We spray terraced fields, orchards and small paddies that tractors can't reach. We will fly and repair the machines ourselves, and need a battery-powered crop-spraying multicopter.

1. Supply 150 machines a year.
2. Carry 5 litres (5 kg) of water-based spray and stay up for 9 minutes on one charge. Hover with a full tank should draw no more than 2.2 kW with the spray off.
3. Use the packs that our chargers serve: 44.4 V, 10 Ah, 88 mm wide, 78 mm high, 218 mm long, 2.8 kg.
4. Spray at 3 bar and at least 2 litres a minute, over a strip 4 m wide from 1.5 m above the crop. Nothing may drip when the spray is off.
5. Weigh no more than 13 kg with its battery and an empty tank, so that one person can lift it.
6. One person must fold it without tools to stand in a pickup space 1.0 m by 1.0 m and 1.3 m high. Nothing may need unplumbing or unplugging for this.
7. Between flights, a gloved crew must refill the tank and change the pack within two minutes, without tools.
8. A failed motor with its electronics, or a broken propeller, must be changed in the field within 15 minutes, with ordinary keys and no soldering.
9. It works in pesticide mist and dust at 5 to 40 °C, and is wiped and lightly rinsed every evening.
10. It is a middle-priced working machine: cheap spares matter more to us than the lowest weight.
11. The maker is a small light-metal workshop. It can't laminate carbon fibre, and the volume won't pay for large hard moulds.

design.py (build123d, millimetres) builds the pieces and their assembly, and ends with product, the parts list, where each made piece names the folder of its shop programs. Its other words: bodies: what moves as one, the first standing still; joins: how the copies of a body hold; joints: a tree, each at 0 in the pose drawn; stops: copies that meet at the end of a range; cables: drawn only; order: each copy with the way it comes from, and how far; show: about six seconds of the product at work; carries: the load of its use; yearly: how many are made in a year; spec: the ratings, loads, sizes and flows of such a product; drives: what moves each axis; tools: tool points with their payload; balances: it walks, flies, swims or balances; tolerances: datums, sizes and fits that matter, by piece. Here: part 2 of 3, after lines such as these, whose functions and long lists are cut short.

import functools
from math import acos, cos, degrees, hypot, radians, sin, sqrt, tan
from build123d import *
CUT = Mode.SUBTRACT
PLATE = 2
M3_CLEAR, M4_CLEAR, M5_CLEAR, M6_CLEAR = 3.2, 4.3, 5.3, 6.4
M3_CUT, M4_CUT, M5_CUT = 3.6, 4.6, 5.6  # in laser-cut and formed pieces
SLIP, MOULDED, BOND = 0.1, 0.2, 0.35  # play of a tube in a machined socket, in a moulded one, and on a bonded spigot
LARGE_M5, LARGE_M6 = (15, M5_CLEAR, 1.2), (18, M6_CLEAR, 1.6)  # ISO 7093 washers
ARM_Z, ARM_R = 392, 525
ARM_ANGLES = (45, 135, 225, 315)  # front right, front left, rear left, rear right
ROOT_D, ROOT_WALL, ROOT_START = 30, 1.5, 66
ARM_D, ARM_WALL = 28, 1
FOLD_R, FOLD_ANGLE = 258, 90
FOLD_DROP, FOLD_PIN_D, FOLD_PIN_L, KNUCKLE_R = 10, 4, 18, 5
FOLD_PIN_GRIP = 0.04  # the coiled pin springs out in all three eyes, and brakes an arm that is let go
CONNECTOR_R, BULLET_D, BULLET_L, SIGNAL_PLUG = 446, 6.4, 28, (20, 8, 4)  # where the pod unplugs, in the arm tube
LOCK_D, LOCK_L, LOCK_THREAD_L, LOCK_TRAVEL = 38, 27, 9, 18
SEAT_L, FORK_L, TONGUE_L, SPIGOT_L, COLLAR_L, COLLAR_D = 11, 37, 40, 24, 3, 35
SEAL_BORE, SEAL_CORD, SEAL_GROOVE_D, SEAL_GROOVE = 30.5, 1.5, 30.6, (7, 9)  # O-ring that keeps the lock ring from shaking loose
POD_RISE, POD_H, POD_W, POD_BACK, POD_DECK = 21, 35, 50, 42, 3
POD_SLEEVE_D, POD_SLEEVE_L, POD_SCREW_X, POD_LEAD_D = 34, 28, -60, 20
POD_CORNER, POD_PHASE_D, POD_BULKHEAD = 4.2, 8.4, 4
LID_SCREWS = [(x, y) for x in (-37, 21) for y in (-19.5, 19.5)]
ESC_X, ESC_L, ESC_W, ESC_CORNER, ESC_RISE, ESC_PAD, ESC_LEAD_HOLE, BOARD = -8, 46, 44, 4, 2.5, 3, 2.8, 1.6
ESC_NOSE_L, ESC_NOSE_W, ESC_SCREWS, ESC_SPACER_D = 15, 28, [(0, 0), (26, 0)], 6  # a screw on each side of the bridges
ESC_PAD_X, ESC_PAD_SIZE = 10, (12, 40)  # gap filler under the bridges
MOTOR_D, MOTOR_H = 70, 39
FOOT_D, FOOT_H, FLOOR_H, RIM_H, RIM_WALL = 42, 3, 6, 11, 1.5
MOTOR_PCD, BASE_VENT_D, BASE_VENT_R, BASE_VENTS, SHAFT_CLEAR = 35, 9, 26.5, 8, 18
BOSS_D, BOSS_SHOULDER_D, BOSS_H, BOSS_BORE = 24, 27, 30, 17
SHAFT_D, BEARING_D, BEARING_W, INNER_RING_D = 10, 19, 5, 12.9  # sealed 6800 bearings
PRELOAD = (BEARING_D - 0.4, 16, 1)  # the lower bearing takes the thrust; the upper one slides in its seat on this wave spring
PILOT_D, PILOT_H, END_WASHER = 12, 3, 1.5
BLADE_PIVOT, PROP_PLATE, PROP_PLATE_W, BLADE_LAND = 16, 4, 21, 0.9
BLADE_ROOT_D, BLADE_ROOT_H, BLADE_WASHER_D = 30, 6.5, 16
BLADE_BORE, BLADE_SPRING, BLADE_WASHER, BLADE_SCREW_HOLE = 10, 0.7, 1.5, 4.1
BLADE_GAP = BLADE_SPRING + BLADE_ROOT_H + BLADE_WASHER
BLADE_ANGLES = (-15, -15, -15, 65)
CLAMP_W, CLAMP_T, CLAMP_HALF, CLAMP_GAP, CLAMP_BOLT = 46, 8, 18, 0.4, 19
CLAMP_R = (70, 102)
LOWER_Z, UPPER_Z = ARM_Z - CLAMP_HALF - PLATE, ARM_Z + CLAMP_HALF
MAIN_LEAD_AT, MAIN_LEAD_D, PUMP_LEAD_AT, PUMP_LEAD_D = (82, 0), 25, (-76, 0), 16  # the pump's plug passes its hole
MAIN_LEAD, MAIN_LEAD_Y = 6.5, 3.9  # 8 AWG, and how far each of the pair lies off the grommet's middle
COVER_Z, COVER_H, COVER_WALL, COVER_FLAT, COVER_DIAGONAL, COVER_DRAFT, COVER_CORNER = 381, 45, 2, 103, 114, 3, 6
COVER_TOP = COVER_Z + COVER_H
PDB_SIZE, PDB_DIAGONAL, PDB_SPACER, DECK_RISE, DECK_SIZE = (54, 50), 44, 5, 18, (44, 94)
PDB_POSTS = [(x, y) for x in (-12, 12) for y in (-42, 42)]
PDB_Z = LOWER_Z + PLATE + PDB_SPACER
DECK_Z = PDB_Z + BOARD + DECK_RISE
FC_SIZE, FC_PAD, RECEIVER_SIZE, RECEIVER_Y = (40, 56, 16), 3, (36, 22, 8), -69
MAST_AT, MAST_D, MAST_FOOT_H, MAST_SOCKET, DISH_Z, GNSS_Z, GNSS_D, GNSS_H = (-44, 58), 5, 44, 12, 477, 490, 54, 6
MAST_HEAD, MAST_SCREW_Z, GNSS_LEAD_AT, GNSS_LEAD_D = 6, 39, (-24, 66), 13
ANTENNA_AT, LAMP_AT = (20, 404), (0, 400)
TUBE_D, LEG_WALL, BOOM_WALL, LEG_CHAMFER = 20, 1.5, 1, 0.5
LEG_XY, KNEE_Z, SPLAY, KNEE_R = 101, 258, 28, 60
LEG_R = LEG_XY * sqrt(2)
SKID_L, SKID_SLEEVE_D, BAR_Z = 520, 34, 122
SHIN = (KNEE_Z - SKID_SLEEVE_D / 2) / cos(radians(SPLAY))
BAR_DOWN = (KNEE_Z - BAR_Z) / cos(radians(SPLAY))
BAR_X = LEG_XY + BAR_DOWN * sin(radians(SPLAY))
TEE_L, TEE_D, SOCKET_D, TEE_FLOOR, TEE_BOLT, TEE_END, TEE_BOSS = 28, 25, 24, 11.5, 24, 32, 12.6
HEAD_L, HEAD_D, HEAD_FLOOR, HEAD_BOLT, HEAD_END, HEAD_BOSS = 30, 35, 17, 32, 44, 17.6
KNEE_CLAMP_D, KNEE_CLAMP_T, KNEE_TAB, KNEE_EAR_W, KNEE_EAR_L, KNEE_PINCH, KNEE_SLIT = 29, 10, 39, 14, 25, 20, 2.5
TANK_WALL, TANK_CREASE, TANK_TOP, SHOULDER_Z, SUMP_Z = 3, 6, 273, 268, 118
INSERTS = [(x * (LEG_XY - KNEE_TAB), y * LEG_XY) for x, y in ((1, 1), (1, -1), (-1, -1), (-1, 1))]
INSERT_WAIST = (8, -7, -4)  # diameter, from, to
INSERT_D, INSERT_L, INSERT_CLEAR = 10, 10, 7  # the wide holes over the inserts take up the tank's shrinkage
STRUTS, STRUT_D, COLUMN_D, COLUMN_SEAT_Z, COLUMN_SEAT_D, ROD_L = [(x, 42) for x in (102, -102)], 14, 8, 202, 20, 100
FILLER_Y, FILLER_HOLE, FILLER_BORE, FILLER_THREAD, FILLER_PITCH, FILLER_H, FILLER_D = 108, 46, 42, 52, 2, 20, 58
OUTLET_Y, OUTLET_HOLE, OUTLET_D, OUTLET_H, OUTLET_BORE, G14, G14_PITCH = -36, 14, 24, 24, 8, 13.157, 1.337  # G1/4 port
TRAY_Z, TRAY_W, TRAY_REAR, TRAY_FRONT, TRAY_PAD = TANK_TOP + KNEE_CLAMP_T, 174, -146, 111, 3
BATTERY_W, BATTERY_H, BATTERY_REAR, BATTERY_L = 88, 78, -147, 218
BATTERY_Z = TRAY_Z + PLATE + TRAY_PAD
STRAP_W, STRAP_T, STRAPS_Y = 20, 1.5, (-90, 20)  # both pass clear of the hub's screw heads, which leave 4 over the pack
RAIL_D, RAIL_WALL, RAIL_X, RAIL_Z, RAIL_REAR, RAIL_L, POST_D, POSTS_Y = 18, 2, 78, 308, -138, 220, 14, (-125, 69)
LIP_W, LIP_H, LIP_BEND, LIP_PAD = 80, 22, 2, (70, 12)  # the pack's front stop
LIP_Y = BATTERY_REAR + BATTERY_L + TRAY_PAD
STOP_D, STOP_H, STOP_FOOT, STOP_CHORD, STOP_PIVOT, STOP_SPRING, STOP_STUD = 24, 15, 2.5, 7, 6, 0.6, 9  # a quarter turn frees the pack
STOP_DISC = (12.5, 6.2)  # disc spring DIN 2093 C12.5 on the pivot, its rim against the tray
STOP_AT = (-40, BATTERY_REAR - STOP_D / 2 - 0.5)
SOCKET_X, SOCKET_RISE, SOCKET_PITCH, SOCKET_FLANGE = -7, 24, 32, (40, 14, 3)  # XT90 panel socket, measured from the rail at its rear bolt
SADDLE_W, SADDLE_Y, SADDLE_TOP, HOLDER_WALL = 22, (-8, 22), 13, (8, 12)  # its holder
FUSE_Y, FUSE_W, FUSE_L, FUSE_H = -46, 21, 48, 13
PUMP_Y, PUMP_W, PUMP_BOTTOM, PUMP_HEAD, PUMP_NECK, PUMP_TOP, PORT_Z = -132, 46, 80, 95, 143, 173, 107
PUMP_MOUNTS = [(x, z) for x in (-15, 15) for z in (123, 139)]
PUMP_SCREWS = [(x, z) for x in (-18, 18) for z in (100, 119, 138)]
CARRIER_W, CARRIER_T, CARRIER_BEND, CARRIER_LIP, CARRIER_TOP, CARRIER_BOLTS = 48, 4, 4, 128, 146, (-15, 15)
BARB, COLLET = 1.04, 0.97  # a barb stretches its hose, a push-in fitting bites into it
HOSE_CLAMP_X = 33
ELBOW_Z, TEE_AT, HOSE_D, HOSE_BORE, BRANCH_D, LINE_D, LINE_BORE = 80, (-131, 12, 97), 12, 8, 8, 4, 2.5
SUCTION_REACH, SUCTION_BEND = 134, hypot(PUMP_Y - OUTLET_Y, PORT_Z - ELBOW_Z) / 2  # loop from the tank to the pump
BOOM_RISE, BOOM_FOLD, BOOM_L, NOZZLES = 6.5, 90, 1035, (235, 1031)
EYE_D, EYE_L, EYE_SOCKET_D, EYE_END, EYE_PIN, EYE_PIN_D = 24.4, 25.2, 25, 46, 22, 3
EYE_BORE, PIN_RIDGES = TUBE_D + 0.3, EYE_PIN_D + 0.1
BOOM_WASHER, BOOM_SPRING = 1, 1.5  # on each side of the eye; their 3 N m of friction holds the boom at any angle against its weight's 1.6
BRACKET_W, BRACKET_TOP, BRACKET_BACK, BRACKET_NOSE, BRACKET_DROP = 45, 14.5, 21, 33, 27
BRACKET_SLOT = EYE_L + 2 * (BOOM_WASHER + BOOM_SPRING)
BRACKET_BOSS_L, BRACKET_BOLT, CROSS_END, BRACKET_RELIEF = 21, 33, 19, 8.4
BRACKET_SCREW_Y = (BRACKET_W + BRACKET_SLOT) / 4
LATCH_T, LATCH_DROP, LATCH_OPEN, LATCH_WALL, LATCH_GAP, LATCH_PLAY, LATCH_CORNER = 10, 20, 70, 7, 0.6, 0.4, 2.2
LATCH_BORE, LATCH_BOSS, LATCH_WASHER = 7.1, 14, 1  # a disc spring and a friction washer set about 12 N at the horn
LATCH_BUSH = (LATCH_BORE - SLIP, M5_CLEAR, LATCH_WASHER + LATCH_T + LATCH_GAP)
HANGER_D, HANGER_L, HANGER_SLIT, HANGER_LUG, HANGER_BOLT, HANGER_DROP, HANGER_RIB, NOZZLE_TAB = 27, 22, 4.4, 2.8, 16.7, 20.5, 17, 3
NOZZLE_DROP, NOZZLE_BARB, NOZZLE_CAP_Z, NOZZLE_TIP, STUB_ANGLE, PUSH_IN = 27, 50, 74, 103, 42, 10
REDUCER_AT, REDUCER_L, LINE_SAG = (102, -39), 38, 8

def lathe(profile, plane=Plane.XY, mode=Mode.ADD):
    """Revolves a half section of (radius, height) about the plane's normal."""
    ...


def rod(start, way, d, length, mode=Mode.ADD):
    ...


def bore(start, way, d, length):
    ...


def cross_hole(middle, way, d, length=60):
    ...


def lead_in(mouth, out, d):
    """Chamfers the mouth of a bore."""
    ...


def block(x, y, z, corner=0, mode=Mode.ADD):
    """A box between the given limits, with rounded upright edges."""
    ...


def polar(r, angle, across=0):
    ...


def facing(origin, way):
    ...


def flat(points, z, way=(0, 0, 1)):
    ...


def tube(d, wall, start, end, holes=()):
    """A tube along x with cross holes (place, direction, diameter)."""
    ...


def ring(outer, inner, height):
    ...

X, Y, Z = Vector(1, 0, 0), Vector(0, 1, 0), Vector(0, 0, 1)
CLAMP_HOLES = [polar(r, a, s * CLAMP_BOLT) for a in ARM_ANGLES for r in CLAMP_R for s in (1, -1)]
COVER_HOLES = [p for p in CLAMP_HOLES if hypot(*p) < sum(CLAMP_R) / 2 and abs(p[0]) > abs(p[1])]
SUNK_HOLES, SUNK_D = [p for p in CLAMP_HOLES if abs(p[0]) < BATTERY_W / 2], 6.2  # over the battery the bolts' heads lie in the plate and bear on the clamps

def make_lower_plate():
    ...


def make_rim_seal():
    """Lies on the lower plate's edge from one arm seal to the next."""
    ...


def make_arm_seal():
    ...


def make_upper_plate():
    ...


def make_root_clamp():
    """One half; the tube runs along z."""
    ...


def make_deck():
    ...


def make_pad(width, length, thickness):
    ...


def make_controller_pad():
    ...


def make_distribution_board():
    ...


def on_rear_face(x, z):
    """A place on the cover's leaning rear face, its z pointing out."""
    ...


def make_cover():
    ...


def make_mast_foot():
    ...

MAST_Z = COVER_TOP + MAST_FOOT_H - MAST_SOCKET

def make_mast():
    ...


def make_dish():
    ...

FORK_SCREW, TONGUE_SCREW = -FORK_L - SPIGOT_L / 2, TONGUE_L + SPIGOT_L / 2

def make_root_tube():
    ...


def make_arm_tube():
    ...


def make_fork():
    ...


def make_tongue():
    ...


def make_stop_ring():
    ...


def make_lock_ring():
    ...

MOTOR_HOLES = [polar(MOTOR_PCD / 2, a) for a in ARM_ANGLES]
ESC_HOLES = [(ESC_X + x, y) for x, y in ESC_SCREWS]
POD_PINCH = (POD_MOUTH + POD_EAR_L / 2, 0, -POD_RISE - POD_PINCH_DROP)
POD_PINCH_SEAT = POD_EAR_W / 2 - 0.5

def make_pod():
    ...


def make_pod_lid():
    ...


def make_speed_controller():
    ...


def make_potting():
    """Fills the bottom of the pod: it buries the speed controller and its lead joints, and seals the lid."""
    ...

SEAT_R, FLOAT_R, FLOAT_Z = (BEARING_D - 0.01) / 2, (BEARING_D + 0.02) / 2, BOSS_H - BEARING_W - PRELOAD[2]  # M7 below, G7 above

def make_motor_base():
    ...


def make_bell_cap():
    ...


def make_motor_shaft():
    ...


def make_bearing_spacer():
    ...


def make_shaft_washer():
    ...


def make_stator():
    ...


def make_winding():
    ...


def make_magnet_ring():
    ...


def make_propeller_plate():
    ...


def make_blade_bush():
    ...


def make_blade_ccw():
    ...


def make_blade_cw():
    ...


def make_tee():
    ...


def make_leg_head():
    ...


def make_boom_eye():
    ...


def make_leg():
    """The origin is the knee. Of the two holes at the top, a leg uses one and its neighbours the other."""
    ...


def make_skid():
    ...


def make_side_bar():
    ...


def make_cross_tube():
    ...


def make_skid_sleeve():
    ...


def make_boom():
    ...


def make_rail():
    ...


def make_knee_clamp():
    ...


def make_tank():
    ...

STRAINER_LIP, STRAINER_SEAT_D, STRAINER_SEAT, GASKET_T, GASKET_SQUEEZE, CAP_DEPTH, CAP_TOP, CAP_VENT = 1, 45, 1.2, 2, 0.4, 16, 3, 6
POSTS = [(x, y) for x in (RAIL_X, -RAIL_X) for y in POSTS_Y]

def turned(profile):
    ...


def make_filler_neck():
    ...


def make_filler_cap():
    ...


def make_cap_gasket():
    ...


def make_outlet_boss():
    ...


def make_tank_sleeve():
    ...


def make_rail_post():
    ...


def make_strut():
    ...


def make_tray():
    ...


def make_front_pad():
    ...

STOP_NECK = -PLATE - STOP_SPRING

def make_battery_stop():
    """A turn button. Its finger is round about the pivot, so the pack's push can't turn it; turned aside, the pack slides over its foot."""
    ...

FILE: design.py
def make_socket_holder():
    """Sits astride the rail, under its rear bolt."""
    width, height, _ = SOCKET_FLANGE
    with BuildPart() as part:
        block((-SADDLE_W / 2, SADDLE_W / 2), SADDLE_Y, (2, SADDLE_TOP), 3)
        with BuildSketch(Plane.XZ.offset(-HOLDER_WALL[0])) as wall:
            left, right, low, high = SOCKET_X - width / 2, SOCKET_X + width / 2, SOCKET_RISE - height / 2, SOCKET_RISE + height / 2 + 2
            Polygon((-SADDLE_W / 2, 2), (SADDLE_W / 2, 2), (right, low), (right, high), (left, high), (left, low), align=None)
            fillet(wall.vertices().group_by(Axis.Y)[-1], 3)
            with Locations((SOCKET_X, SOCKET_RISE)):
                Rectangle(XT90[0] + 0.6, XT90[1] + 0.6, mode=CUT)
                with GridLocations(SOCKET_PITCH, 0, 2, 1):
                    Circle(M3_CUT / 2, mode=CUT)
        extrude(amount=HOLDER_WALL[0] - HOLDER_WALL[1])
        cross_hole((0, 0, 0), Y, RAIL_D)
        cross_hole((0, 0, 0), Z, M4_CUT)
    return part.part


def make_battery_pad():
    return make_pad(16, BATTERY_L - 8, TRAY_PAD)


CARRIER_Z, CARRIER_REAR, CARRIER_FRONT = BAR_Z - TUBE_D / 2 - CARRIER_T, PUMP_Y + PUMP_W / 2, TUBE_D / 2 + CARRIER_T
CARRIER_WINDOW = OUTLET_D + 8


def make_pump_carrier():
    a, b, z, t = CARRIER_REAR, CARRIER_FRONT, CARRIER_Z, CARRIER_T
    with BuildPart() as part:
        with BuildSketch(Plane.YZ) as side:
            Polygon((a, CARRIER_TOP), (a, z), (b, z), (b, CARRIER_LIP), (b - t, CARRIER_LIP), (b - t, z + t), (a + t, z + t), (a + t, CARRIER_TOP), align=None)
            fillet([v for v in side.vertices() if abs(v.Y - z - t) < 0.01], CARRIER_BEND)
            fillet([v for v in side.vertices() if abs(v.Y - z) < 0.01], CARRIER_BEND + t)
        extrude(amount=CARRIER_W / 2, both=True)
        cross_hole((0, OUTLET_Y, z), Z, CARRIER_WINDOW, 10)
        for x in CARRIER_BOLTS:
            cross_hole((x, 0, z), Z, M4_CLEAR, 10)
        for x, height in PUMP_MOUNTS:
            cross_hole((x, a, height), Y, M4_CLEAR, 10)
    return part.part


# ---------------------------------------------------------------- booms
INWARD = Vector(-cos(radians(BOOM_RISE)), 0, sin(radians(BOOM_RISE)))  # the cross tube's line, seen from the boom
UPRIGHT = Vector(sin(radians(BOOM_RISE)), 0, cos(radians(BOOM_RISE)))
CRADLE = EYE_SOCKET_D / 2


def make_boom_bracket():
    def back(z):
        return (z * sin(radians(BOOM_RISE)) - BRACKET_BACK) / cos(radians(BOOM_RISE)), z

    with BuildPart() as part:
        with BuildSketch(Plane.XZ) as side:
            Polygon(back(BRACKET_TOP + 2), back(-BRACKET_TOP), (18, -BRACKET_DROP), (BRACKET_NOSE, -BRACKET_DROP), (BRACKET_NOSE, -CRADLE + 2),
                    (8, BRACKET_TOP), (-CRADLE + 4, BRACKET_TOP), (-CRADLE, BRACKET_TOP + 2), align=None)
            fillet([v for v in side.vertices() if 0 < v.X < BRACKET_NOSE or -CRADLE < v.X < 0], 7)
        extrude(amount=BRACKET_W / 2, both=True)
        rod(INWARD * BRACKET_BACK, INWARD, TEE_D, BRACKET_BOSS_L)
        with BuildSketch(Plane.XY.offset(-CRADLE)):
            with Locations((-CRADLE, 0)):
                Rectangle(2 * BRACKET_NOSE, BRACKET_SLOT, align=(Align.MIN, Align.CENTER))
            with Locations(*((-CRADLE, s * (BRACKET_SLOT - BRACKET_RELIEF) / 2) for s in (1, -1))):
                Circle(BRACKET_RELIEF / 2)
        extrude(amount=40, mode=CUT)
        cross_hole((0, 0, 0), Y, TUBE_D + SLIP)
        bore(INWARD * CROSS_END, INWARD, TUBE_D + SLIP, 40)
        for mouth, out in ((Y * BRACKET_W / 2, Y), (-Y * BRACKET_W / 2, -Y), (INWARD * (BRACKET_BACK + BRACKET_BOSS_L), INWARD)):
            lead_in(mouth, out, TUBE_D + SLIP)
        cross_hole(INWARD * BRACKET_BOLT, UPRIGHT, M3_CLEAR)
        bore((0, BRACKET_SCREW_Y, 0), Z, 4, 20)
        bore((BRACKET_NOSE, 0, -LATCH_DROP), -X, 5, 13)
    return part.part


def make_latch():
    """The origin is its pivot, under the boom. The hook lies over the boom eye; the heel meets the eye when it is open."""
    heel_r, heel_arm, inner = 4, 13, CRADLE + 0.05
    touch = degrees(acos((heel_arm ** 2 + LATCH_DROP ** 2 - (CRADLE + heel_r) ** 2) / (2 * heel_arm * LATCH_DROP)))
    heel, reach = 90 + touch + LATCH_OPEN, LATCH_DROP + inner
    with BuildPart() as part:
        with BuildSketch() as plan:
            with Locations((0, LATCH_DROP)):
                Circle(inner + LATCH_WALL)
            Rectangle(40, 80, align=(Align.MIN, Align.MIN), mode=Mode.INTERSECT)
            with Locations((0, reach + LATCH_WALL / 2)):
                SlotCenterToCenter(4, LATCH_WALL)
            Circle(LATCH_BOSS / 2)
            with Locations(polar(heel_arm / 2, heel)):
                SlotCenterToCenter(heel_arm, 2 * heel_r, rotation=heel)
            SlotArc(RadiusArc((7, reach + 1), (-5, reach + 17), -14), 6)  # finger horn
            offset(amount=LATCH_CORNER)
            offset(amount=-LATCH_CORNER)
            with Locations((0, LATCH_DROP)):
                SlotCenterToCenter(2 * LATCH_PLAY, 2 * inner, rotation=90, mode=CUT)
                with Locations(polar(inner - 9.5, 38)):  # relief, so that the hook bears right over its pivot
                    Circle(10.5, mode=CUT)
            Circle(LATCH_BORE / 2, mode=CUT)
        extrude(amount=LATCH_T)
    return part.part


def make_latch_bush():
    return ring(*LATCH_BUSH)


def make_nozzle_hanger():
    # Its bolt draws the ring tight on the boom and the lugs onto the nozzle's tab; it is drawn as moulded, with the slit open
    half = HANGER_SLIT / 2 + HANGER_LUG
    with BuildPart() as part:
        with BuildSketch(Plane.YZ):
            Circle(HANGER_D / 2)
            Polygon((-half, 0), (-half, 0.2 - HANGER_DROP), (0, -HANGER_DROP), (half, 0.2 - HANGER_DROP), (half, 0), align=None)
            Polygon((-1.5, 0), (1.5, 0), (1.5, HANGER_RIB - 0.1), (0, HANGER_RIB), (-1.5, HANGER_RIB - 0.1), align=None)
            Circle((TUBE_D + SLIP) / 2, mode=CUT)
            Rectangle(HANGER_SLIT, 2 * HANGER_DROP, align=(Align.CENTER, Align.MAX), mode=CUT)
        extrude(amount=HANGER_L / 2, both=True)
        for out in (X, -X):
            lead_in(out * HANGER_L / 2, out, TUBE_D + SLIP)
        cross_hole((0, 0, -HANGER_BOLT), Y, M3_CLEAR)
    return part.part


# ---------------------------------------------------------------- bought parts
KEY = {3: 2.5, 4: 3, 5: 4}
FLATS = {3: 5.5, 4: 7, 5: 8, 6: 10}


def hexagon(flats, start, height, mode=Mode.ADD):
    with BuildSketch(Plane.XY.offset(start)) as plan:
        RegularPolygon(flats / 2, 6, major_radius=False)
    extrude(plan.sketch, height, mode=mode)


def cap_screw(d, length):
    """ISO 4762"""
    r = {3: 5.5, 4: 7, 5: 8.5}[d] / 2
    with BuildPart() as part:
        lathe([(0, -length), (0.39 * d, -length), (d / 2, 0.12 * d - length), (d / 2, 0), (r, 0), (r, 0.9 * d), (0.9 * r, d), (0, d)])
        hexagon(KEY[d], 0.45 * d, d, CUT)
    return part.part


def button_screw(d, length):
    """ISO 7380"""
    r, h = 0.95 * d, 0.55 * d
    with BuildPart() as part:
        lathe([(0, -length), (0.39 * d, -length), (d / 2, 0.12 * d - length), (d / 2, 0), (r, 0), (r, 0.15 * h), (0.91 * r, 0.4 * h), (0.42 * r, h), (0, h)])
        hexagon(KEY[d] * 0.75, 0.35 * h, h, CUT)
    return part.part


def low_screw(d, length):
    """Its head lies under the rim seal."""
    with BuildPart() as part:
        lathe([(0, -length), (0.39 * d, -length), (d / 2, 0.12 * d - length), (d / 2, 0), (0.9 * d, 0), (0.9 * d, 0.2 * d), (0.8 * d, 0.3 * d), (0, 0.3 * d)])
        hexagon(KEY[d] * 0.75, -0.1 * d, d, CUT)
    return part.part


def lock_nut(d):
    """ISO 10511"""
    steel, height = {3: (2.4, 4), 4: (3.2, 5), 6: (5.2, 7)}[d]
    with BuildPart() as part:
        hexagon(FLATS[d], 0, steel)
        lathe([(0, steel), (0.47 * FLATS[d], steel), (0.4 * FLATS[d], height), (0, height)])
        cross_hole((0, 0, 0), Z, d)
    return part.part


def hex_nut(d, height):
    """A thin nut, or a standoff tapped right through."""
    with BuildPart() as part:
        hexagon(FLATS[d], 0, height)
        cross_hole((0, 0, 0), Z, d)
    return part.part


def dowel(d, length):
    return turned([(0, 0), (0.4 * d, 0), (d / 2, d / 10), (d / 2, length - d / 10), (0.4 * d, length), (0, length)])


def grommet(inside, hole, wall, sleeve=0):
    """Its groove lies in a wall below z = 0; a sleeve may hang under it."""
    r, lip = hole / 2, hole / 2 + 0.9
    tail = [(inside / 2, -wall - sleeve), (r - 0.4, -wall - sleeve), (r - 0.4, -wall - 1)] if sleeve else [(inside / 2, -wall - 1)]
    return turned([(inside / 2, 1), *tail, (lip, -wall - 1), (lip, -wall), (r, -wall), (r, 0), (lip, 0), (lip, 1)])


def make_main_grommet():
    with BuildPart() as part:
        add(grommet(1, MAIN_LEAD_D, PLATE))
        rod((0, 0, 1), -Z, 1, PLATE + 2)
        for y in (MAIN_LEAD_Y, -MAIN_LEAD_Y):
            cross_hole((0, y, 0), Z, MAIN_LEAD)
    return part.part


def o_ring(inside, cord):
    with BuildPart() as part:
        Torus((inside + cord) / 2, cord / 2)
    return part.part


def make_tank_insert():
    """It is bolted into the mould, and the tank forms round it and in its waist."""
    r, (waist, low, high) = INSERT_D / 2, INSERT_WAIST
    return turned([(0, -INSERT_L), (r - 0.5, -INSERT_L), (r, 0.5 - INSERT_L), (r, low), (waist / 2, low), (waist / 2, high), (r, high), (r, 0), (2.5, 0),
                   (2.5, 1.5 - INSERT_L), (0, 1.5 - INSERT_L)])


def make_vent_valve():
    """Lets air into the tank and no liquid out. Its groove lies in the cap's top."""
    r, under = CAP_VENT / 2, -CAP_TOP - 1
    return turned([(1.5, 1), (r + 1.5, 1), (r + 1.5, 0), (r, 0), (r, -CAP_TOP), (r + 0.8, -CAP_TOP), (r - 0.5, under), (1, under - 6), (0, under - 6), (0, under - 5.5), (1.5, under)])


def make_hose_clamp():
    """A band along x, with its ear pinched shut on top."""
    with BuildPart() as part:
        rod((-3, 0, 0), X, HOSE_D + 0.8, 6)
        block((-3, 3), (-2.5, 2.5), (0, HOSE_D / 2 + 2.5))
        cross_hole((0, 0, 0), X, HOSE_D - 0.4)
    return part.part


def make_main_fuse():
    with BuildPart() as part:
        block((-FUSE_W / 2, FUSE_W / 2), (-FUSE_L / 2, FUSE_L / 2), (-FUSE_H / 2, FUSE_H / 2), 3)
    return part.part


def make_flight_controller():
    w, l, h = FC_SIZE
    with BuildPart() as part:
        block((-w / 2, w / 2), (-l / 2, l / 2), (0, h), 4)
        chamfer(part.edges().group_by(Axis.Z)[-1], 1.5)
        for s in (1, -1):  # keyed sockets
            for y in (-18, 18):
                block(sorted((s * w / 2, s * (w / 2 - 4))), (y - 4, y + 4), (3, 7), mode=CUT)
            block((-13, 13), sorted((s * l / 2, s * (l / 2 - 4))), (9, 13), mode=CUT)
    return part.part


def make_receiver():
    w, l, h = RECEIVER_SIZE
    with BuildPart() as part:
        block((-w / 2, w / 2), (-l / 2, l / 2), (0, h), 2)
        block((-12, 0), (l / 2 - 4, l / 2), (2, 6), mode=CUT)
    return part.part


def keyed(width, height, start, length, mode=Mode.ADD):
    """The keyed section of an XT plug, along x."""
    w, h, c = width / 2, height / 2, height / 3
    with BuildSketch(Plane.YZ.offset(start)) as end:
        Polygon((-w, -h), (w - c, -h), (w, c - h), (w, h - c), (w - c, h), (-w, h), align=None)
    extrude(end.sketch, length, mode=mode)


XT60, XT90 = (15.5, 8.2, 17, 8), (21, 10.4, 22, 18)  # width, height, socket's length, plug's grip


def xt_socket(width, height, length, grip):
    with BuildPart() as part:
        block((-length, 0), (-width / 2, width / 2), (-height / 2, height / 2))
        keyed(width - 2.04, height - 2.04, -8, 8, CUT)
    return part.part


def make_battery_socket():
    width, height, thickness = SOCKET_FLANGE
    with BuildPart() as part:
        add(xt_socket(*XT90))
        with BuildSketch(Plane.YZ):
            SlotOverall(width, height)
            Rectangle(*XT90[:2], mode=CUT)
            with GridLocations(SOCKET_PITCH, 0, 2, 1):
                Circle(M3_CLEAR / 2, mode=CUT)
        extrude(amount=-thickness)
    return part.part


def make_signal_connector():
    length, width, height = SIGNAL_PLUG
    with BuildPart() as part:
        keyed(width, height, -length / 2, length)
        cross_hole((0, 0, 0), X, 2.5)
    return part.part


def xt_plug(width, height, length, grip):
    with BuildPart() as part:
        keyed(width, height, 0, grip)
        keyed(width - 2, height - 2, -8, 8)
    return part.part


def band(width, height, corner, thickness, length):
    """A closed strap along y round a section of that width and height."""
    with BuildPart() as part:
        with BuildSketch(Plane.XZ):
            RectangleRounded(width + 2 * thickness, height + 2 * thickness, corner + thickness)
            RectangleRounded(width, height, corner, mode=CUT)
        extrude(amount=length / 2, both=True)
    return part.part


def make_cable_tie():
    """Round the rail and the fuse that stands on it."""
    def loop(grow):
        with BuildSketch(Plane.XZ) as outline:
            w, r, top = FUSE_W / 2 + grow, RAIL_D / 2 + grow, RAIL_D / 2 + FUSE_H + grow
            Polygon((-r, 0), (r, 0), (w, RAIL_D / 2 - grow), (w, top), (-w, top), (-w, RAIL_D / 2 - grow), align=None)
            Circle(r)
        return outline.sketch

    with BuildPart() as part:
        extrude(loop(1), 2, both=True)
        extrude(loop(0), 2, both=True, mode=CUT)
    return part.part


def make_battery():
    with BuildPart() as part:
        block((-BATTERY_W / 2, BATTERY_W / 2), (0, BATTERY_L), (0, BATTERY_H))
        fillet(part.edges(), 3)
        block((-BATTERY_W / 2 + 7, BATTERY_W / 2 - 7), (0, 1), (8, BATTERY_H - 10), mode=CUT)
    return part.part


def make_battery_handle():
    with BuildPart() as part:
        with BuildLine(Plane.YZ):
            Spline((0, 5), (-24, 8), (-58, 30), (-68, 50), (-46, 60), (1, 56), tangents=((-1, 0), (1, 0)))
        with BuildSketch(Plane.XZ):
            with Locations((0, 5)):
                Rectangle(25, 2)
        sweep()
    return part.part


def make_gnss():
    return turned([(0, 0), (GNSS_D / 2 - 3, 0), (GNSS_D / 2, 3), (GNSS_D / 2, GNSS_H - 1), (GNSS_D / 2 - 2, GNSS_H), (6, GNSS_H + 1), (4, GNSS_H + 3), (0, GNSS_H + 3)])


def make_antenna():
    knuckle, way = Vector(0, 0, 24), Vector(0.16, 1, 0).normalized()
    with BuildPart() as part:
        lathe([(0, -7), (3, -7), (3, 0), (4.5, 0), (4.5, 9), (4, 10), (4, knuckle.Z), (0, knuckle.Z)])
        with Locations(knuckle):
            Sphere(5)
        lathe([(0, 0), (4.4, 0), (4.4, 20), (3.8, 87), (2.5, 90), (0, 90)], Plane(knuckle, z_dir=way))
    return part.part


def make_strainer():
    r, lip = FILLER_BORE / 2 - 0.5, STRAINER_SEAT_D / 2 - 0.3
    with BuildPart() as part:
        lathe([(r - 1, STRAINER_LIP), (r - 3, -44), (0, -44), (0, -45), (r - 2, -45), (r, 0), (lip, 0), (lip, STRAINER_LIP)])
        for angle in (0, 45, 90, 135):
            with Locations(Pos(0, 0, -34) * Rot(0, 0, angle)):
                Box(FILLER_BORE, 6, 16, mode=CUT)
    return part.part


def make_pump():
    """Brushless diaphragm pump: motor on top, eccentric and diaphragm head below, ports left and right."""
    r = PUMP_W / 2
    with BuildPart() as part:
        lathe([(0, PUMP_NECK), (r, PUMP_NECK), (r, PUMP_TOP - 5), (r - 1.5, PUMP_TOP - 1.5), (r - 5, PUMP_TOP), (0, PUMP_TOP)])
        block((-r, r), (-r, r), (PUMP_HEAD, PUMP_NECK), 3)
        block((-r + 2, r - 2), (-r + 4, r), (PUMP_BOTTOM, PUMP_HEAD), 3)
        block((-13, 13), (-r - 4, -r), (122, 137))
        for x in (-10, 0, 10):
            block((x - 2, x + 2), (-r - 4, -r), (PUMP_HEAD + 3, 118))
        rod((-r - 17, 0, PORT_Z), X, BARB * HOSE_BORE, PUMP_W + 34)
        rod((-r - 4, 0, PORT_Z), X, 15, PUMP_W + 8)
        cross_hole((0, 0, PORT_Z), X, 6, 100)
        lathe([(0, 116), (3.03, 116), (3.03, 121), (9, 121), (9, 133), (3.03, 133), (3.03, 145.9), (12.5, 145.9), (12.5, 166.1), (3.03, 166.1), (3.03, PUMP_TOP), (0, PUMP_TOP)], mode=CUT)
        for x, z in PUMP_MOUNTS:
            bore((x, r, z), -Y, 4, 10)
        for x, z in PUMP_SCREWS:
            bore((x, -r, z), Y, 3, 12)
    return part.part


def make_pump_rotor():
    with BuildPart() as part:
        lathe([(0, 116.5), (3, 116.5), (3, 146), (12, 146), (12, 166), (3, 166), (3, PUMP_TOP - 0.5), (0, PUMP_TOP - 0.5)])
        rod((1.2, 0, 123), Z, 14, 8)
    return part.part


def make_elbow():
    drop = SUMP_Z - OUTLET_H - ELBOW_Z
    with BuildPart() as part:
        lathe([(0, -9), (7, -9), (9, -7), (9, drop), (G14 / 2, drop), (G14 / 2, drop + 10), (0, drop + 10)])
        hexagon(19, drop - 5, 5)
        lathe([(0, 0), (7, 0), (7, 10), (9, 12), (9, 32), (0, 32)], Plane.YZ)
        bore((0, 0, -4), Z, OUTLET_BORE - 0.5, 40)
        bore((0, 0, 0), X, OUTLET_BORE - 1, 32)
        bore((32, 0, 0), -X, COLLET * HOSE_D, PUSH_IN)
    return part.part


def make_hose_tee():
    with BuildPart() as part:
        lathe([(0, -26), (7, -26), (7, -10), (6, -9), (6, 9), (7, 10), (7, 26), (0, 26)], Plane.YZ)
        lathe([(0, 0), (5.5, 0), (5.5, 8), (9, 11), (9, 28), (0, 28)], Plane.XZ)
        cross_hole((0, 0, 0), X, 6)
        bore((0, 0, 0), -Y, 5.5, 28)
        bore((0, -28, 0), Y, COLLET * HOSE_D, PUSH_IN)
        for way in (X, -X):
            bore(way * 26, -way, BRANCH_D, PUSH_IN)
    return part.part


def make_reducer():
    e = REDUCER_L / 2
    with BuildPart() as part:
        lathe([(LINE_BORE / 2, PUSH_IN - e), (BRANCH_D / 2, PUSH_IN - e), (BRANCH_D / 2, -e), (6, -e), (7.5, 2 - e), (7.5, -3), (5.5, -1), (5.5, 1), (6.5, 3), (6.5, e - 2),
               (5, e), (COLLET * LINE_D / 2, e), (COLLET * LINE_D / 2, e - PUSH_IN), (LINE_BORE / 2, e - PUSH_IN)], Plane.YZ)
    return part.part


def hose(points, start, end, d, inside):
    """A hose through the points, with a straight length at each end for its fittings."""
    first, last = Vector(points[0]), Vector(points[-1])
    with BuildPart() as part:
        with BuildLine():
            Line(first, first + start * 14)
            Spline(first + start * 14, *points[1:-1], last - end * 14, tangents=(start, end))
            Line(last - end * 14, last)
        with BuildSketch(Plane(first, z_dir=start)):
            Circle(d / 2)
            Circle(inside / 2, mode=CUT)
        sweep()
    return part.part


def make_suction_hose():
    """A straight from each fitting, and an even half circle between them."""
    x = SUCTION_REACH - SUCTION_BEND
    low, high = Vector(x, OUTLET_Y, ELBOW_Z), Vector(x, PUMP_Y, PORT_Z)
    first, last = (32 - PUSH_IN, OUTLET_Y, ELBOW_Z), (PUMP_W / 2 + 4, PUMP_Y, PORT_Z)
    with BuildPart() as part:
        with BuildLine():
            Line(first, low)
            ThreePointArc(low, (low + high) / 2 + X * SUCTION_BEND, high)
            Line(high, last)
        with BuildSketch(Plane(first, z_dir=X)):
            Circle(HOSE_D / 2)
            Circle(HOSE_BORE / 2, mode=CUT)
        sweep()
    return part.part


def make_pressure_hose():
    x, y, z = TEE_AT
    return hose([(-PUMP_W / 2 - 4, PUMP_Y, PORT_Z), (-85, -122, 106), (-124, -72, 100), (x, y - 28 + PUSH_IN, z)], -X, Y, HOSE_D, HOSE_BORE)


def make_feed_line():
    u, z = REDUCER_AT
    return hose([(u + REDUCER_L / 2 - PUSH_IN, 0, z), (NOZZLES[0] - NOZZLE_BARB + PUSH_IN, 0, -NOZZLE_DROP)], X, X, LINE_D, LINE_BORE)


def make_boom_line():
    a, b = NOZZLES[0] + NOZZLE_BARB - PUSH_IN, NOZZLES[1] - NOZZLE_BARB + PUSH_IN
    return hose([(a, 0, -NOZZLE_DROP), ((a + b) / 2, 0, -NOZZLE_DROP - LINE_SAG), (b, 0, -NOZZLE_DROP)], X, X, LINE_D, LINE_BORE)


def make_nozzle_body(through=True):
    """The origin is on the boom's axis. The slanted stub holds the anti-drip valve; an end body is plugged toward -x."""
    bar = Plane((0, 0, -NOZZLE_DROP), Y, X)
    stub = Plane((0, 0, -34), z_dir=(cos(radians(STUB_ANGLE)), 0, -sin(radians(STUB_ANGLE))))
    barb = [(4.6, NOZZLE_BARB - 13), (5.3, NOZZLE_BARB - 12), (5.3, NOZZLE_BARB - 4), (4.2, NOZZLE_BARB - 3), (4.2, NOZZLE_BARB), (0, NOZZLE_BARB)]
    with BuildPart() as part:
        lathe([*([(r, -x) for r, x in reversed(barb)] if through else [(0, -15), (4.6, -15)]), *barb], bar)
        lathe([(0, -21), (7, -21), (8, -35), (8, -NOZZLE_CAP_Z - 12), (0, -NOZZLE_CAP_Z - 12)])
        block((-9, 9), (-NOZZLE_TAB / 2, NOZZLE_TAB / 2), (-23, -12))
        lathe([(0, 0), (5.5, 0), (7.5, 14), (7.5, 33), (11, 34), (12, 36), (12, 45), (8, 47), (7.5, 57), (0, 57)], stub)
        with Locations(Location(stub) * Pos(0, 0, 40.5)):
            with PolarLocations(12, 4, 45):
                Box(6, 3, 9)
        cross_hole((0, 0, -HANGER_BOLT), Y, M3_CLEAR)
        bore(bar.origin, -Z, 5, NOZZLE_CAP_Z)
        for way in (X, -X) if through else (X,):
            bore(bar.origin, way, 3, NOZZLE_BARB)
            bore(bar.origin + way * NOZZLE_BARB, -way, COLLET * LINE_D, PUSH_IN)
    return part.part


def make_boom_plug():
    ribs = [p for z in (-2, -5, -8) for p in ((8.5, z), (9.2, z), (8.5, z - 1.2))]
    return turned([(0, 1.5), (9, 1.5), (10, 1), (10, 0), (8.5, 0), *ribs, (8.5, -10), (7.5, -10), (7.5, 0), (0, 0)])


def make_nozzle_cap():
    h = NOZZLE_TIP - NOZZLE_CAP_Z
    with BuildPart() as part:
        lathe([(8, 0), (11, 0), (12, -2), (12, -15), (10, -21), (6.5, -23), (6, 2 - h), (4, -h), (0.6, -h), (0.6, 3 - h), (2.5, 5 - h), (2.5, -12), (8, -12)])
        with Locations((0, 0, -8.5)):
            with PolarLocations(12.5, 8):
                Box(3, 3, 13)
    return part.part


# ---------------------------------------------------------------- where everything stands
def bolted(places, half):
    """Heads and nuts of cross bolts along each place's y."""
    return [p * facing((0, -half, 0), -Y) for p in places], [p * facing((0, half, 0), Y) for p in places]


ARMS = [Pos(0, 0, ARM_Z) * Rot(0, 0, a) for a in ARM_ANGLES]
FOLDS = [arm * Pos(FOLD_R, 0, 0) for arm in ARMS]
MOTORS = [arm * Pos(ARM_R, 0, POD_RISE) for arm in ARMS]

ROTORS = [m * Rot(0, 0, blade - a) for m, blade, a in zip(MOTORS, BLADE_ANGLES, ARM_ANGLES)]
PIVOTS = [r * Rot(0, 0, a) * Pos(BLADE_PIVOT, 0, MOTOR_H + PROP_PLATE) for r in ROTORS for a in (0, 180)]
BLADES = [p * Pos(0, 0, BLADE_SPRING + BLADE_ROOT_H / 2) for p in PIVOTS]
BEARINGS = [m * Pos(0, 0, z) for m in MOTORS for z in (0, BOSS_H - BEARING_W)]
LIDS = [m * Pos(0, 0, -POD_H - PLATE) for m in MOTORS]
ESCS = [m * Pos(ESC_X, 0, ESC_RISE - POD_H) for m in MOTORS]
ESC_POSTS = [e * Pos(*at, 0) for e in ESCS for at in ESC_SCREWS]
BULLETS, SIGNAL_AT = [(CONNECTOR_R, s * 5, -2) for s in (1, -1)], (CONNECTOR_R, 0, 6.5)
LID_SCREW_AT = [lid * p for lid in LIDS for p in flat(LID_SCREWS, 0, -Z)]
FORK_SCREWS = [f * facing((FORK_SCREW, s * ROOT_D / 2, 0), Y * s) for f in FOLDS for s in (1, -1)]
TONGUE_SCREWS = [f * facing((TONGUE_SCREW, s * ARM_D / 2, 0), Y * s) for f in FOLDS for s in (1, -1)]
POD_SCREWS = [m * facing((POD_SCREW_X, s * POD_SLEEVE_D / 2, -POD_RISE), Y * s) for m in MOTORS for s in (1, -1)]
POD_PINCHES = [m * facing(Vector(POD_PINCH) - Y * POD_PINCH_SEAT, -Y) for m in MOTORS]
FOLD_PINS = [f * facing((0, -FOLD_PIN_L / 2, -FOLD_DROP), Y) for f in FOLDS]
CLAMPS = [arm * Location(Plane((r, 0, 0), Y * s, X)) for s in (-1, 1) for arm in ARMS for r in CLAMP_R]
PLUGS = [Rot(0, 0, a) * Pos(PDB_DIAGONAL, 0, PDB_Z + BOARD + XT60[1] / 2) for a in ARM_ANGLES]

SIDES = [Rot(0, 0, 0), Rot(0, 0, 180)]  # right, left
LEGS = [side * Pos(LEG_XY, s * LEG_XY, KNEE_Z) for side in SIDES for s in (1, -1)]
SHINS = [leg * Rot(0, -SPLAY, 0) for leg in LEGS]
FOOT_TEES = [shin * Pos(0, 0, -SHIN) * Rot(0, 0, 90) for shin in SHINS]
BAR_TEES = [shin * Location(Plane((0, 0, -BAR_DOWN), Z * s, -Y * s)) for shin, s in zip(SHINS, (1, -1) * 2)]
TEES = FOOT_TEES + BAR_TEES
TEE_BOLTS, TEE_NUTS = bolted([t * Pos(0, 0, z) for t in TEES for z in (0, TEE_BOLT)], TEE_BOSS)
LEG_HEADS = [arm * Pos(LEG_R, 0, 0) * Rot(180, 0, 0) for arm in ARMS]
HEAD_BOLTS, HEAD_NUTS = bolted(LEG_HEADS, HEAD_BOSS)
LEG_BOLTS, LEG_NUTS = bolted([h * Pos(0, 0, HEAD_BOLT) for h in LEG_HEADS], TEE_BOSS)
KNEES = [leg * Pos(0, 0, TANK_TOP + KNEE_CLAMP_T / 2 - KNEE_Z) * Rot(turn, 0, 0) for leg, turn in zip(LEGS, (180, 0) * 2)]
KNEE_SCREWS = [k * facing((KNEE_EAR_W / 2, KNEE_PINCH, 0), X) for k in KNEES]
SKIDS = [t * Pos(-LEG_XY, 0, 0) for t in FOOT_TEES[::2]]
SKID_SLEEVES = [skid * Rot(0, 0, a) * Pos(LEG_XY + TEE_L / 2, 0, 0) for skid in SKIDS for a in (0, 180)]
SIDE_BARS = [shin * Pos(0, -LEG_XY, -BAR_DOWN) * Rot(0, 0, 90) for shin in SHINS[::2]]

BOOMS = [side * Pos(BAR_X, 0, BAR_Z) * Rot(0, -BOOM_RISE, 0) for side in SIDES]
BRACKET_SCREWS = [b * Pos(0, BRACKET_SCREW_Y, BRACKET_TOP) for b in BOOMS]
CROSS_BOLTS, CROSS_NUTS = bolted([side * Pos(BAR_X - BRACKET_BOLT, 0, BAR_Z) * Rot(-90, 0, 0) for side in SIDES], TEE_D / 2)
LATCHES = [b * Location(Plane((BRACKET_NOSE + LATCH_WASHER, 0, -LATCH_DROP), Y, X)) for b in BOOMS]
EYE_FACES = [b * facing((0, s * EYE_L / 2, 0), Y * s) for b in BOOMS for s in (1, -1)]
HANGERS = [b * Pos(u, 0, 0) * Rot(0, 0, turn) for b in BOOMS for u, turn in zip(NOZZLES, (0, 180))]
HANGER_BOLTS, HANGER_NUTS = bolted([h * Pos(0, 0, -HANGER_BOLT) for h in HANGERS], HANGER_SLIT / 2 + HANGER_LUG)

PUMP = Pos(0, PUMP_Y, 0)
FILLER = Pos(0, FILLER_Y, TANK_TOP + FILLER_H)
MAST = Pos(*MAST_AT, 0)
BATTERY = Pos(0, BATTERY_REAR, BATTERY_Z)
STRAP_H = BATTERY_Z + BATTERY_H - TRAY_Z
STOP = Pos(*STOP_AT, TRAY_Z + PLATE)
HOLDER = Pos(*POSTS[0], RAIL_Z)
MAIN_PLUG = HOLDER * Pos(SOCKET_X, HOLDER_WALL[0] - SOCKET_FLANGE[2], SOCKET_RISE) * Rot(0, 0, -90)
SOCKET_SCREWS, SOCKET_NUTS = ([HOLDER * facing((SOCKET_X + s * SOCKET_PITCH / 2, y, SOCKET_RISE), out) for s in (1, -1)]
                              for y, out in ((HOLDER_WALL[0] - SOCKET_FLANGE[2], -Y), (HOLDER_WALL[1], Y)))
MAIN_FUSE = Pos(RAIL_X, FUSE_Y, RAIL_Z + (RAIL_D + FUSE_H) / 2)
ANTENNA, LAMP = on_rear_face(*ANTENNA_AT), on_rear_face(*LAMP_AT)
CLAMP_NUT_AT = [p for p in CLAMP_HOLES if p not in COVER_HOLES]
COVER_POST_H = COVER_TOP - COVER_WALL - UPPER_Z - PLATE

if __name__ == "__main__":
    def at(places, piece):
        return [place * piece for place in places]

    m3_nut, m4_nut, tube_screw, cross_bolt, m3_short = lock_nut(3), lock_nut(4), button_screw(3, 5), button_screw(3, 30), button_screw(3, 6)
    assembly = Compound(children=[
        *at(LEGS, make_leg()),  # Leg
        *at(TEES, make_tee()),  # Tee
        *at(TEE_BOLTS, cross_bolt),  # Tee bolt
        *at(TEE_NUTS, m3_nut),  # Tee nut
        *at(SKIDS, make_skid()),  # Skid
        *at(SKID_SLEEVES, make_skid_sleeve()),  # Skid sleeve
        *at(SIDE_BARS, make_side_bar()),  # Side bar
        *at(KNEES, make_knee_clamp()),  # Knee clamp
        *at(KNEE_SCREWS, button_screw(4, 14)),  # Knee screw
        Pos(0, 0, BAR_Z) * make_cross_tube(),  # Cross tube-1
        *at(CROSS_BOLTS, cross_bolt),  # Cross tube bolt
        *at(CROSS_NUTS, m3_nut),  # Cross tube nut

        Location() * make_tank(),  # Tank-1
        *at(flat(INSERTS, TANK_TOP), make_tank_insert()),  # Tank insert
        *at([Pos(*p, 0) * Rot(0, -90, 0) for p in STRUTS], make_tank_sleeve()),  # Tank sleeve
        *at(flat(INSERTS, TRAY_Z + PLATE), ring(*LARGE_M5)),  # Tray washer
        *at(flat(INSERTS, TRAY_Z + PLATE + LARGE_M5[2]), button_screw(5, 20)),  # Tank screw
        *at(flat(STRUTS, SHOULDER_Z), make_strut()),  # Strut
        *at(flat(STRUTS, LOWER_Z + PLATE), low_screw(5, 12)),  # Strut screw
        *at(flat(STRUTS, SHOULDER_Z + 14), turned([(0, 0), (0, -ROD_L), (3, -ROD_L), (3, 0)])),  # Tank rod
        *at(flat(STRUTS, COLUMN_SEAT_Z, -Z), ring(*LARGE_M6)),  # Tank washer
        *at(flat(STRUTS, COLUMN_SEAT_Z - LARGE_M6[2], -Z), lock_nut(6)),  # Tank nut
        Pos(0, FILLER_Y, TANK_TOP) * make_filler_neck(),  # Filler neck-1
        FILLER * Pos(0, 0, -STRAINER_SEAT) * make_strainer(),  # Strainer-1
        FILLER * Pos(0, 0, -GASKET_SQUEEZE) * make_cap_gasket(),  # Cap gasket-1
        FILLER * Pos(0, 0, GASKET_T - GASKET_SQUEEZE) * make_filler_cap(),  # Filler cap-1
        FILLER * Pos(0, 0, GASKET_T - GASKET_SQUEEZE + CAP_TOP) * make_vent_valve(),  # Vent valve-1
        Pos(0, OUTLET_Y, SUMP_Z) * make_outlet_boss(),  # Outlet boss-1
        Pos(0, OUTLET_Y, ELBOW_Z) * make_elbow(),  # Outlet elbow-1

        Location() * make_pump_carrier(),  # Pump carrier-1
        *at(flat([(x, 0) for x in CARRIER_BOLTS], BAR_Z + TUBE_D / 2), button_screw(4, 30)),  # Carrier bolt
        *at(flat([(x, 0) for x in CARRIER_BOLTS], CARRIER_Z, -Z), m4_nut),  # Carrier nut
        PUMP * make_pump(),  # Pump-1
        PUMP * make_pump_rotor(),  # Pump rotor-1
        *at([PUMP * facing((x, -PUMP_W / 2, z), -Y) for x, z in PUMP_SCREWS], cap_screw(3, 10)),  # Pump head screw
        *at([facing((x, CARRIER_REAR + CARRIER_T, z), Y) for x, z in PUMP_MOUNTS], cap_screw(4, 12)),  # Pump screw
        Location() * make_suction_hose(),  # Suction hose-1
        Location() * make_pressure_hose(),  # Pressure hose-1
        *at([PUMP * Pos(s * HOSE_CLAMP_X, 0, PORT_Z) for s in (1, -1)], make_hose_clamp()),  # Hose clamp
        Pos(TEE_AT) * make_hose_tee(),  # Hose tee-1

        Pos(0, 0, TRAY_Z) * make_tray(),  # Tray-1
        *at([BATTERY * Pos(s * (BATTERY_W / 2 - 11), BATTERY_L / 2, -TRAY_PAD) for s in (1, -1)], make_battery_pad()),  # Battery pad
        *at(flat(POSTS, TRAY_Z + PLATE), make_rail_post()),  # Rail post
        *at([Pos(s * RAIL_X, 0, RAIL_Z) * Rot(0, 0, 90) for s in (1, -1)], make_rail()),  # Rail
        *at(flat(POSTS[1:], RAIL_Z + RAIL_D / 2), button_screw(4, 40)),  # Rail bolt
        HOLDER * make_socket_holder(),  # Socket holder-1
        HOLDER * Pos(0, 0, SADDLE_TOP) * cap_screw(4, 45),  # Holder bolt-1
        *at(flat(POSTS, TRAY_Z, -Z), m4_nut),  # Rail nut
        facing((0, LIP_Y, TRAY_Z + LIP_H - LIP_PAD[1] / 2 - 1), -Y) * Rot(0, 0, 90) * make_front_pad(),  # Front pad-1
        STOP * make_battery_stop(),  # Battery stop-1
        STOP * Pos(0, 0, STOP_NECK) * ring(*STOP_DISC, STOP_SPRING),  # Stop spring-1
        STOP * facing((0, 0, STOP_NECK), -Z) * turned([(2, 0), (4, 0), (4, 5.2), (8, 5.2), (8, 9.2), (2, 9.2)]),  # Stop knob-1
        BATTERY * make_battery(),  # Battery-1
        BATTERY * make_battery_handle(),  # Battery handle-1
        *at([Pos(0, y, TRAY_Z + STRAP_H / 2) for y in STRAPS_Y], band(BATTERY_W, STRAP_H, 0.5, STRAP_T, STRAP_W)),  # Battery strap
        MAIN_PLUG * make_battery_socket(),  # Battery socket-1
        *at(SOCKET_SCREWS, button_screw(3, 12)),  # Socket screw
        *at(SOCKET_NUTS, m3_nut),  # Socket nut
        MAIN_PLUG * xt_plug(*XT90),  # Battery plug-1
        MAIN_FUSE * make_main_fuse(),  # Main fuse-1
        *at([Pos(RAIL_X, y, RAIL_Z) for y in (FUSE_Y - FUSE_L / 3, FUSE_Y + FUSE_L / 3)], make_cable_tie()),  # Cable tie

        Pos(0, 0, LOWER_Z) * make_lower_plate(),  # Lower plate-1
        Pos(*PUMP_LEAD_AT, LOWER_Z + PLATE) * grommet(6, PUMP_LEAD_D, PLATE),  # Pump grommet-1
        Pos(*MAIN_LEAD_AT, LOWER_Z + PLATE) * make_main_grommet(),  # Main grommet-1
        *at([Pos(0, 0, LOWER_Z + PLATE) * Rot(0, 0, a - 45) for a in ARM_ANGLES], make_rim_seal()),  # Rim seal
        *at([arm * Location(Plane((CLAMP_R[1] + CLAMP_T / 2, 0, 0), Y, X)) for arm in ARMS], make_arm_seal()),  # Arm seal
        Pos(0, 0, UPPER_Z) * make_upper_plate(),  # Upper plate-1
        *at(CLAMPS, make_root_clamp()),  # Root clamp
        *at([facing((*p, LOWER_Z + PLATE * (p in SUNK_HOLES)), -Z) for p in CLAMP_HOLES], cap_screw(3, 45)),  # Clamp bolt
        *at(flat(CLAMP_NUT_AT, UPPER_Z + PLATE), m3_nut),  # Clamp nut
        *at(flat(COVER_HOLES, UPPER_Z + PLATE), hex_nut(3, COVER_POST_H)),  # Cover post
        *at(flat(PDB_POSTS, LOWER_Z, -Z), button_screw(3, 16)),  # Board screw
        *at(flat(PDB_POSTS, LOWER_Z + PLATE), ring(6, M3_CLEAR, PDB_SPACER)),  # Board spacer
        Pos(0, 0, PDB_Z) * make_distribution_board(),  # Distribution board-1
        *at(PLUGS, xt_socket(*XT60)),  # Arm socket
        *at(PLUGS, xt_plug(*XT60)),  # Arm plug
        *at(flat(PDB_POSTS, PDB_Z + BOARD), hex_nut(3, DECK_RISE)),  # Deck post
        Pos(0, 0, DECK_Z) * make_deck(),  # Deck-1
        *at(flat(PDB_POSTS, DECK_Z + PLATE), button_screw(3, 8)),  # Deck screw
        Pos(0, 0, DECK_Z + PLATE) * make_controller_pad(),  # Controller pad-1
        Pos(0, 0, DECK_Z + PLATE + FC_PAD) * make_flight_controller(),  # Flight controller-1
        Pos(0, RECEIVER_Y, UPPER_Z + PLATE) * make_receiver(),  # Receiver-1
        Pos(0, 0, COVER_Z) * make_cover(),  # Cover-1
        *at(flat(COVER_HOLES, COVER_TOP), m3_short),  # Cover screw
        ANTENNA * make_antenna(),  # Antenna-1
        ANTENNA * facing((0, 0, -COVER_WALL), -Z) * hex_nut(6, 3),  # Antenna nut-1
        LAMP * Pos(0, 0, -COVER_WALL - 1) * turned([(0, -4), (0.8, -4), (0.8, 0), (2.9, 0), (2.9, 1), (2.5, 1), (2.5, 6.1), (1.8, 7.9), (0, 8.6)]),  # Status lamp-1
        MAST * Pos(0, 0, COVER_TOP) * make_mast_foot(),  # Mast foot-1
        MAST * facing((0, 0, COVER_TOP - COVER_WALL), -Z) * ring(*LARGE_M6),  # Mast washer-1
        MAST * facing((0, 0, COVER_TOP - COVER_WALL - LARGE_M6[2]), -Z) * hex_nut(6, 3),  # Mast nut-1
        MAST * Pos(0, 0, MAST_Z) * make_mast(),  # Mast-1
        MAST * facing((MAST_D / 2 + 4, 0, COVER_TOP + MAST_SCREW_Z), X) * cap_screw(3, 4),  # Mast screw-1
        MAST * Pos(0, 0, DISH_Z) * make_dish(),  # Dish-1
        MAST * Pos(0, 0, GNSS_Z) * make_gnss(),  # Satellite antenna-1
        Pos(*GNSS_LEAD_AT, COVER_TOP) * grommet(3, GNSS_LEAD_D, COVER_WALL),  # Grommet-1

        *at(ARMS, make_root_tube()),  # Root tube
        *at(LEG_HEADS, make_leg_head()),  # Leg head
        *at(HEAD_BOLTS, cap_screw(3, 40)),  # Head bolt
        *at(HEAD_NUTS, m3_nut),  # Head nut
        *at(LEG_BOLTS, cross_bolt),  # Leg bolt
        *at(LEG_NUTS, m3_nut),  # Leg nut
        *at(FOLDS, make_fork()),  # Fork
        *at(FORK_SCREWS, tube_screw),  # Fork screw
        *at([f * facing((SEAT_L - LOCK_L, 0, 0), X) for f in FOLDS], make_lock_ring()),  # Lock ring
        *at([f * facing((-FORK_L, 0, 0), X) for f in FOLDS], make_stop_ring()),  # Stop ring
        *at(FOLD_PINS, dowel(FOLD_PIN_D + FOLD_PIN_GRIP, FOLD_PIN_L)),  # Fold pin
        *at(FOLDS, make_tongue()),  # Tongue
        *at([f * facing((sum(SEAL_GROOVE) / 2, 0, 0), X) for f in FOLDS], o_ring(SEAL_BORE, SEAL_CORD)),  # Lock seal
        *at(TONGUE_SCREWS, tube_screw),  # Tongue screw
        *at(ARMS, make_arm_tube()),  # Arm tube
        *at([arm * Pos(p) for arm in ARMS for p in BULLETS], tube(BULLET_D, (BULLET_D - 4) / 2, -BULLET_L / 2, BULLET_L / 2)),  # Supply connector
        *at([arm * Pos(SIGNAL_AT) for arm in ARMS], make_signal_connector()),  # Signal connector
        *at(MOTORS, make_pod()),  # Pod
        *at([m * facing((-POD_BACK, 0, -POD_RISE), -X) for m in MOTORS], grommet(8.4, POD_LEAD_D, POD_BULKHEAD)),  # Cord grip
        *at(POD_SCREWS, tube_screw),  # Pod screw
        *at(POD_PINCHES, cap_screw(3, 12)),  # Pinch screw
        *at(LIDS, make_pod_lid()),  # Pod lid
        *at(LID_SCREW_AT, button_screw(3, 8)),  # Lid screw
        *at([e * Pos(ESC_PAD_X, 0, -ESC_RISE) for e in ESCS], make_pad(*ESC_PAD_SIZE, ESC_PAD)),  # Thermal pad
        *at([p * Pos(0, 0, -ESC_RISE) for p in ESC_POSTS], ring(ESC_SPACER_D, M3_CLEAR, ESC_RISE)),  # Controller spacer
        *at(ESCS, make_speed_controller()),  # Speed controller
        *at([lid * p for lid in LIDS for p in flat(ESC_HOLES, 0, -Z)], button_screw(3, 12)),  # Controller screw
        *at([p * Pos(0, 0, BOARD) for p in ESC_POSTS], m3_nut),  # Controller nut
        *at(MOTORS, make_potting()),  # Potting

        *at(MOTORS, make_motor_base()),  # Motor base
        *at([m * p for m in MOTORS for p in flat(MOTOR_HOLES, -POD_DECK, -Z)], cap_screw(4, 10)),  # Motor screw
        *at([m * Pos(BASE_VENT_R, 0, FLOOR_H) for m in MOTORS], grommet(7, BASE_VENT_D, FLOOR_H - FOOT_H, 7)),  # Lead grommet
        *at(MOTORS, make_stator()),  # Stator
        *at(MOTORS, make_winding()),  # Winding
        *at(BEARINGS, ring(BEARING_D, INNER_RING_D + 0.2, BEARING_W)),  # Bearing outer
        *at(BEARINGS, ring(INNER_RING_D, SHAFT_D, BEARING_W)),  # Bearing inner
        *at([m * Pos(0, 0, BEARING_W) for m in MOTORS], make_bearing_spacer()),  # Bearing spacer
        *at([m * Pos(0, 0, FLOAT_Z) for m in MOTORS], ring(*PRELOAD)),  # Bearing spring
        *at(ROTORS, make_motor_shaft()),  # Motor shaft
        *at(ROTORS, make_bell_cap()),  # Bell cap
        *at(ROTORS, make_magnet_ring()),  # Magnet ring
        *at([r * Pos(0, 0, -END_WASHER) for r in ROTORS], make_shaft_washer()),  # Shaft washer
        *at([r * facing((0, 0, -END_WASHER), -Z) for r in ROTORS], button_screw(5, 10)),  # Shaft screw
        *at([r * Pos(0, 0, MOTOR_H + z) for r in ROTORS for z in (0, PROP_PLATE + BLADE_GAP)], make_propeller_plate()),  # Propeller plate
        *at(PIVOTS, make_blade_bush()),  # Blade bush
        *at(PIVOTS, ring(BLADE_WASHER_D, BLADE_BORE, BLADE_SPRING)),  # Blade spring
        *at([p * Pos(0, 0, BLADE_GAP - BLADE_WASHER) for p in PIVOTS], ring(BLADE_WASHER_D, BLADE_BORE, BLADE_WASHER)),  # Blade washer
        *at(BLADES[0:2] + BLADES[4:6], make_blade_ccw()),  # Blade CCW
        *at(BLADES[2:4] + BLADES[6:8], make_blade_cw()),  # Blade CW
        *at([p * Pos(0, 0, BLADE_GAP + PROP_PLATE) for p in PIVOTS], button_screw(4, 25)),  # Blade screw

        *at(BOOMS, make_boom_bracket()),  # Boom bracket
        *at(BRACKET_SCREWS, button_screw(4, 6)),  # Bracket screw
        *at([b * Location(Plane((0, 0, 0), Y, X)) for b in BOOMS], make_boom_eye()),  # Boom eye
        *at(EYE_FACES, ring(EYE_D, EYE_BORE, BOOM_WASHER)),  # Boom washer
        *at([f * Pos(0, 0, BOOM_WASHER) for f in EYE_FACES], ring(EYE_D, EYE_BORE, BOOM_SPRING)),  # Boom spring
        *at([b * Pos(EYE_PIN, 0, -12) for b in BOOMS], dowel(PIN_RIDGES, 24)),  # Boom pin
        *at(BOOMS, make_boom()),  # Boom
        *at([b * facing((TEE_FLOOR + BOOM_L, 0, 0), X) for b in BOOMS], make_boom_plug()),  # Boom plug
        *at(LATCHES, make_latch()),  # Latch
        *at([p * Pos(0, 0, LATCH_T) for p in LATCHES], ring(LATCH_BOSS, LATCH_BORE + SLIP, LATCH_GAP)),  # Latch spring
        *at([p * Pos(0, 0, -LATCH_WASHER) for p in LATCHES], ring(LATCH_BOSS, LATCH_BORE + SLIP, LATCH_WASHER)),  # Latch washer
        *at([p * Pos(0, 0, -LATCH_WASHER) for p in LATCHES], make_latch_bush()),  # Latch bush
        *at([p * Pos(0, 0, LATCH_T + LATCH_GAP) for p in LATCHES], button_screw(5, 20)),  # Latch screw
        *at(HANGERS, make_nozzle_hanger()),  # Nozzle hanger
        *at(HANGER_BOLTS, button_screw(3, 14)),  # Hanger bolt
        *at(HANGER_NUTS, m3_nut),  # Hanger nut
        *at(HANGERS[::2], make_nozzle_body()),  # Nozzle body
        *at(HANGERS[1::2], make_nozzle_body(False)),  # End nozzle body
        *at([h * Pos(0, 0, -NOZZLE_CAP_Z) for h in HANGERS], make_nozzle_cap()),  # Nozzle cap
        *at([b * Pos(REDUCER_AT[0], 0, REDUCER_AT[1]) for b in BOOMS], make_reducer()),  # Reducer
        *at(BOOMS, make_feed_line()),  # Feed line
        *at(BOOMS, make_boom_line()),  # Boom line
    ])


# ---------------------------------------------------------------- the product
BLACK, SILVER, NYLON, STEEL, DARK = "black anodised", "aluminium", "#1b1c1e plastic", "stainless steel", "blackened stainless steel"
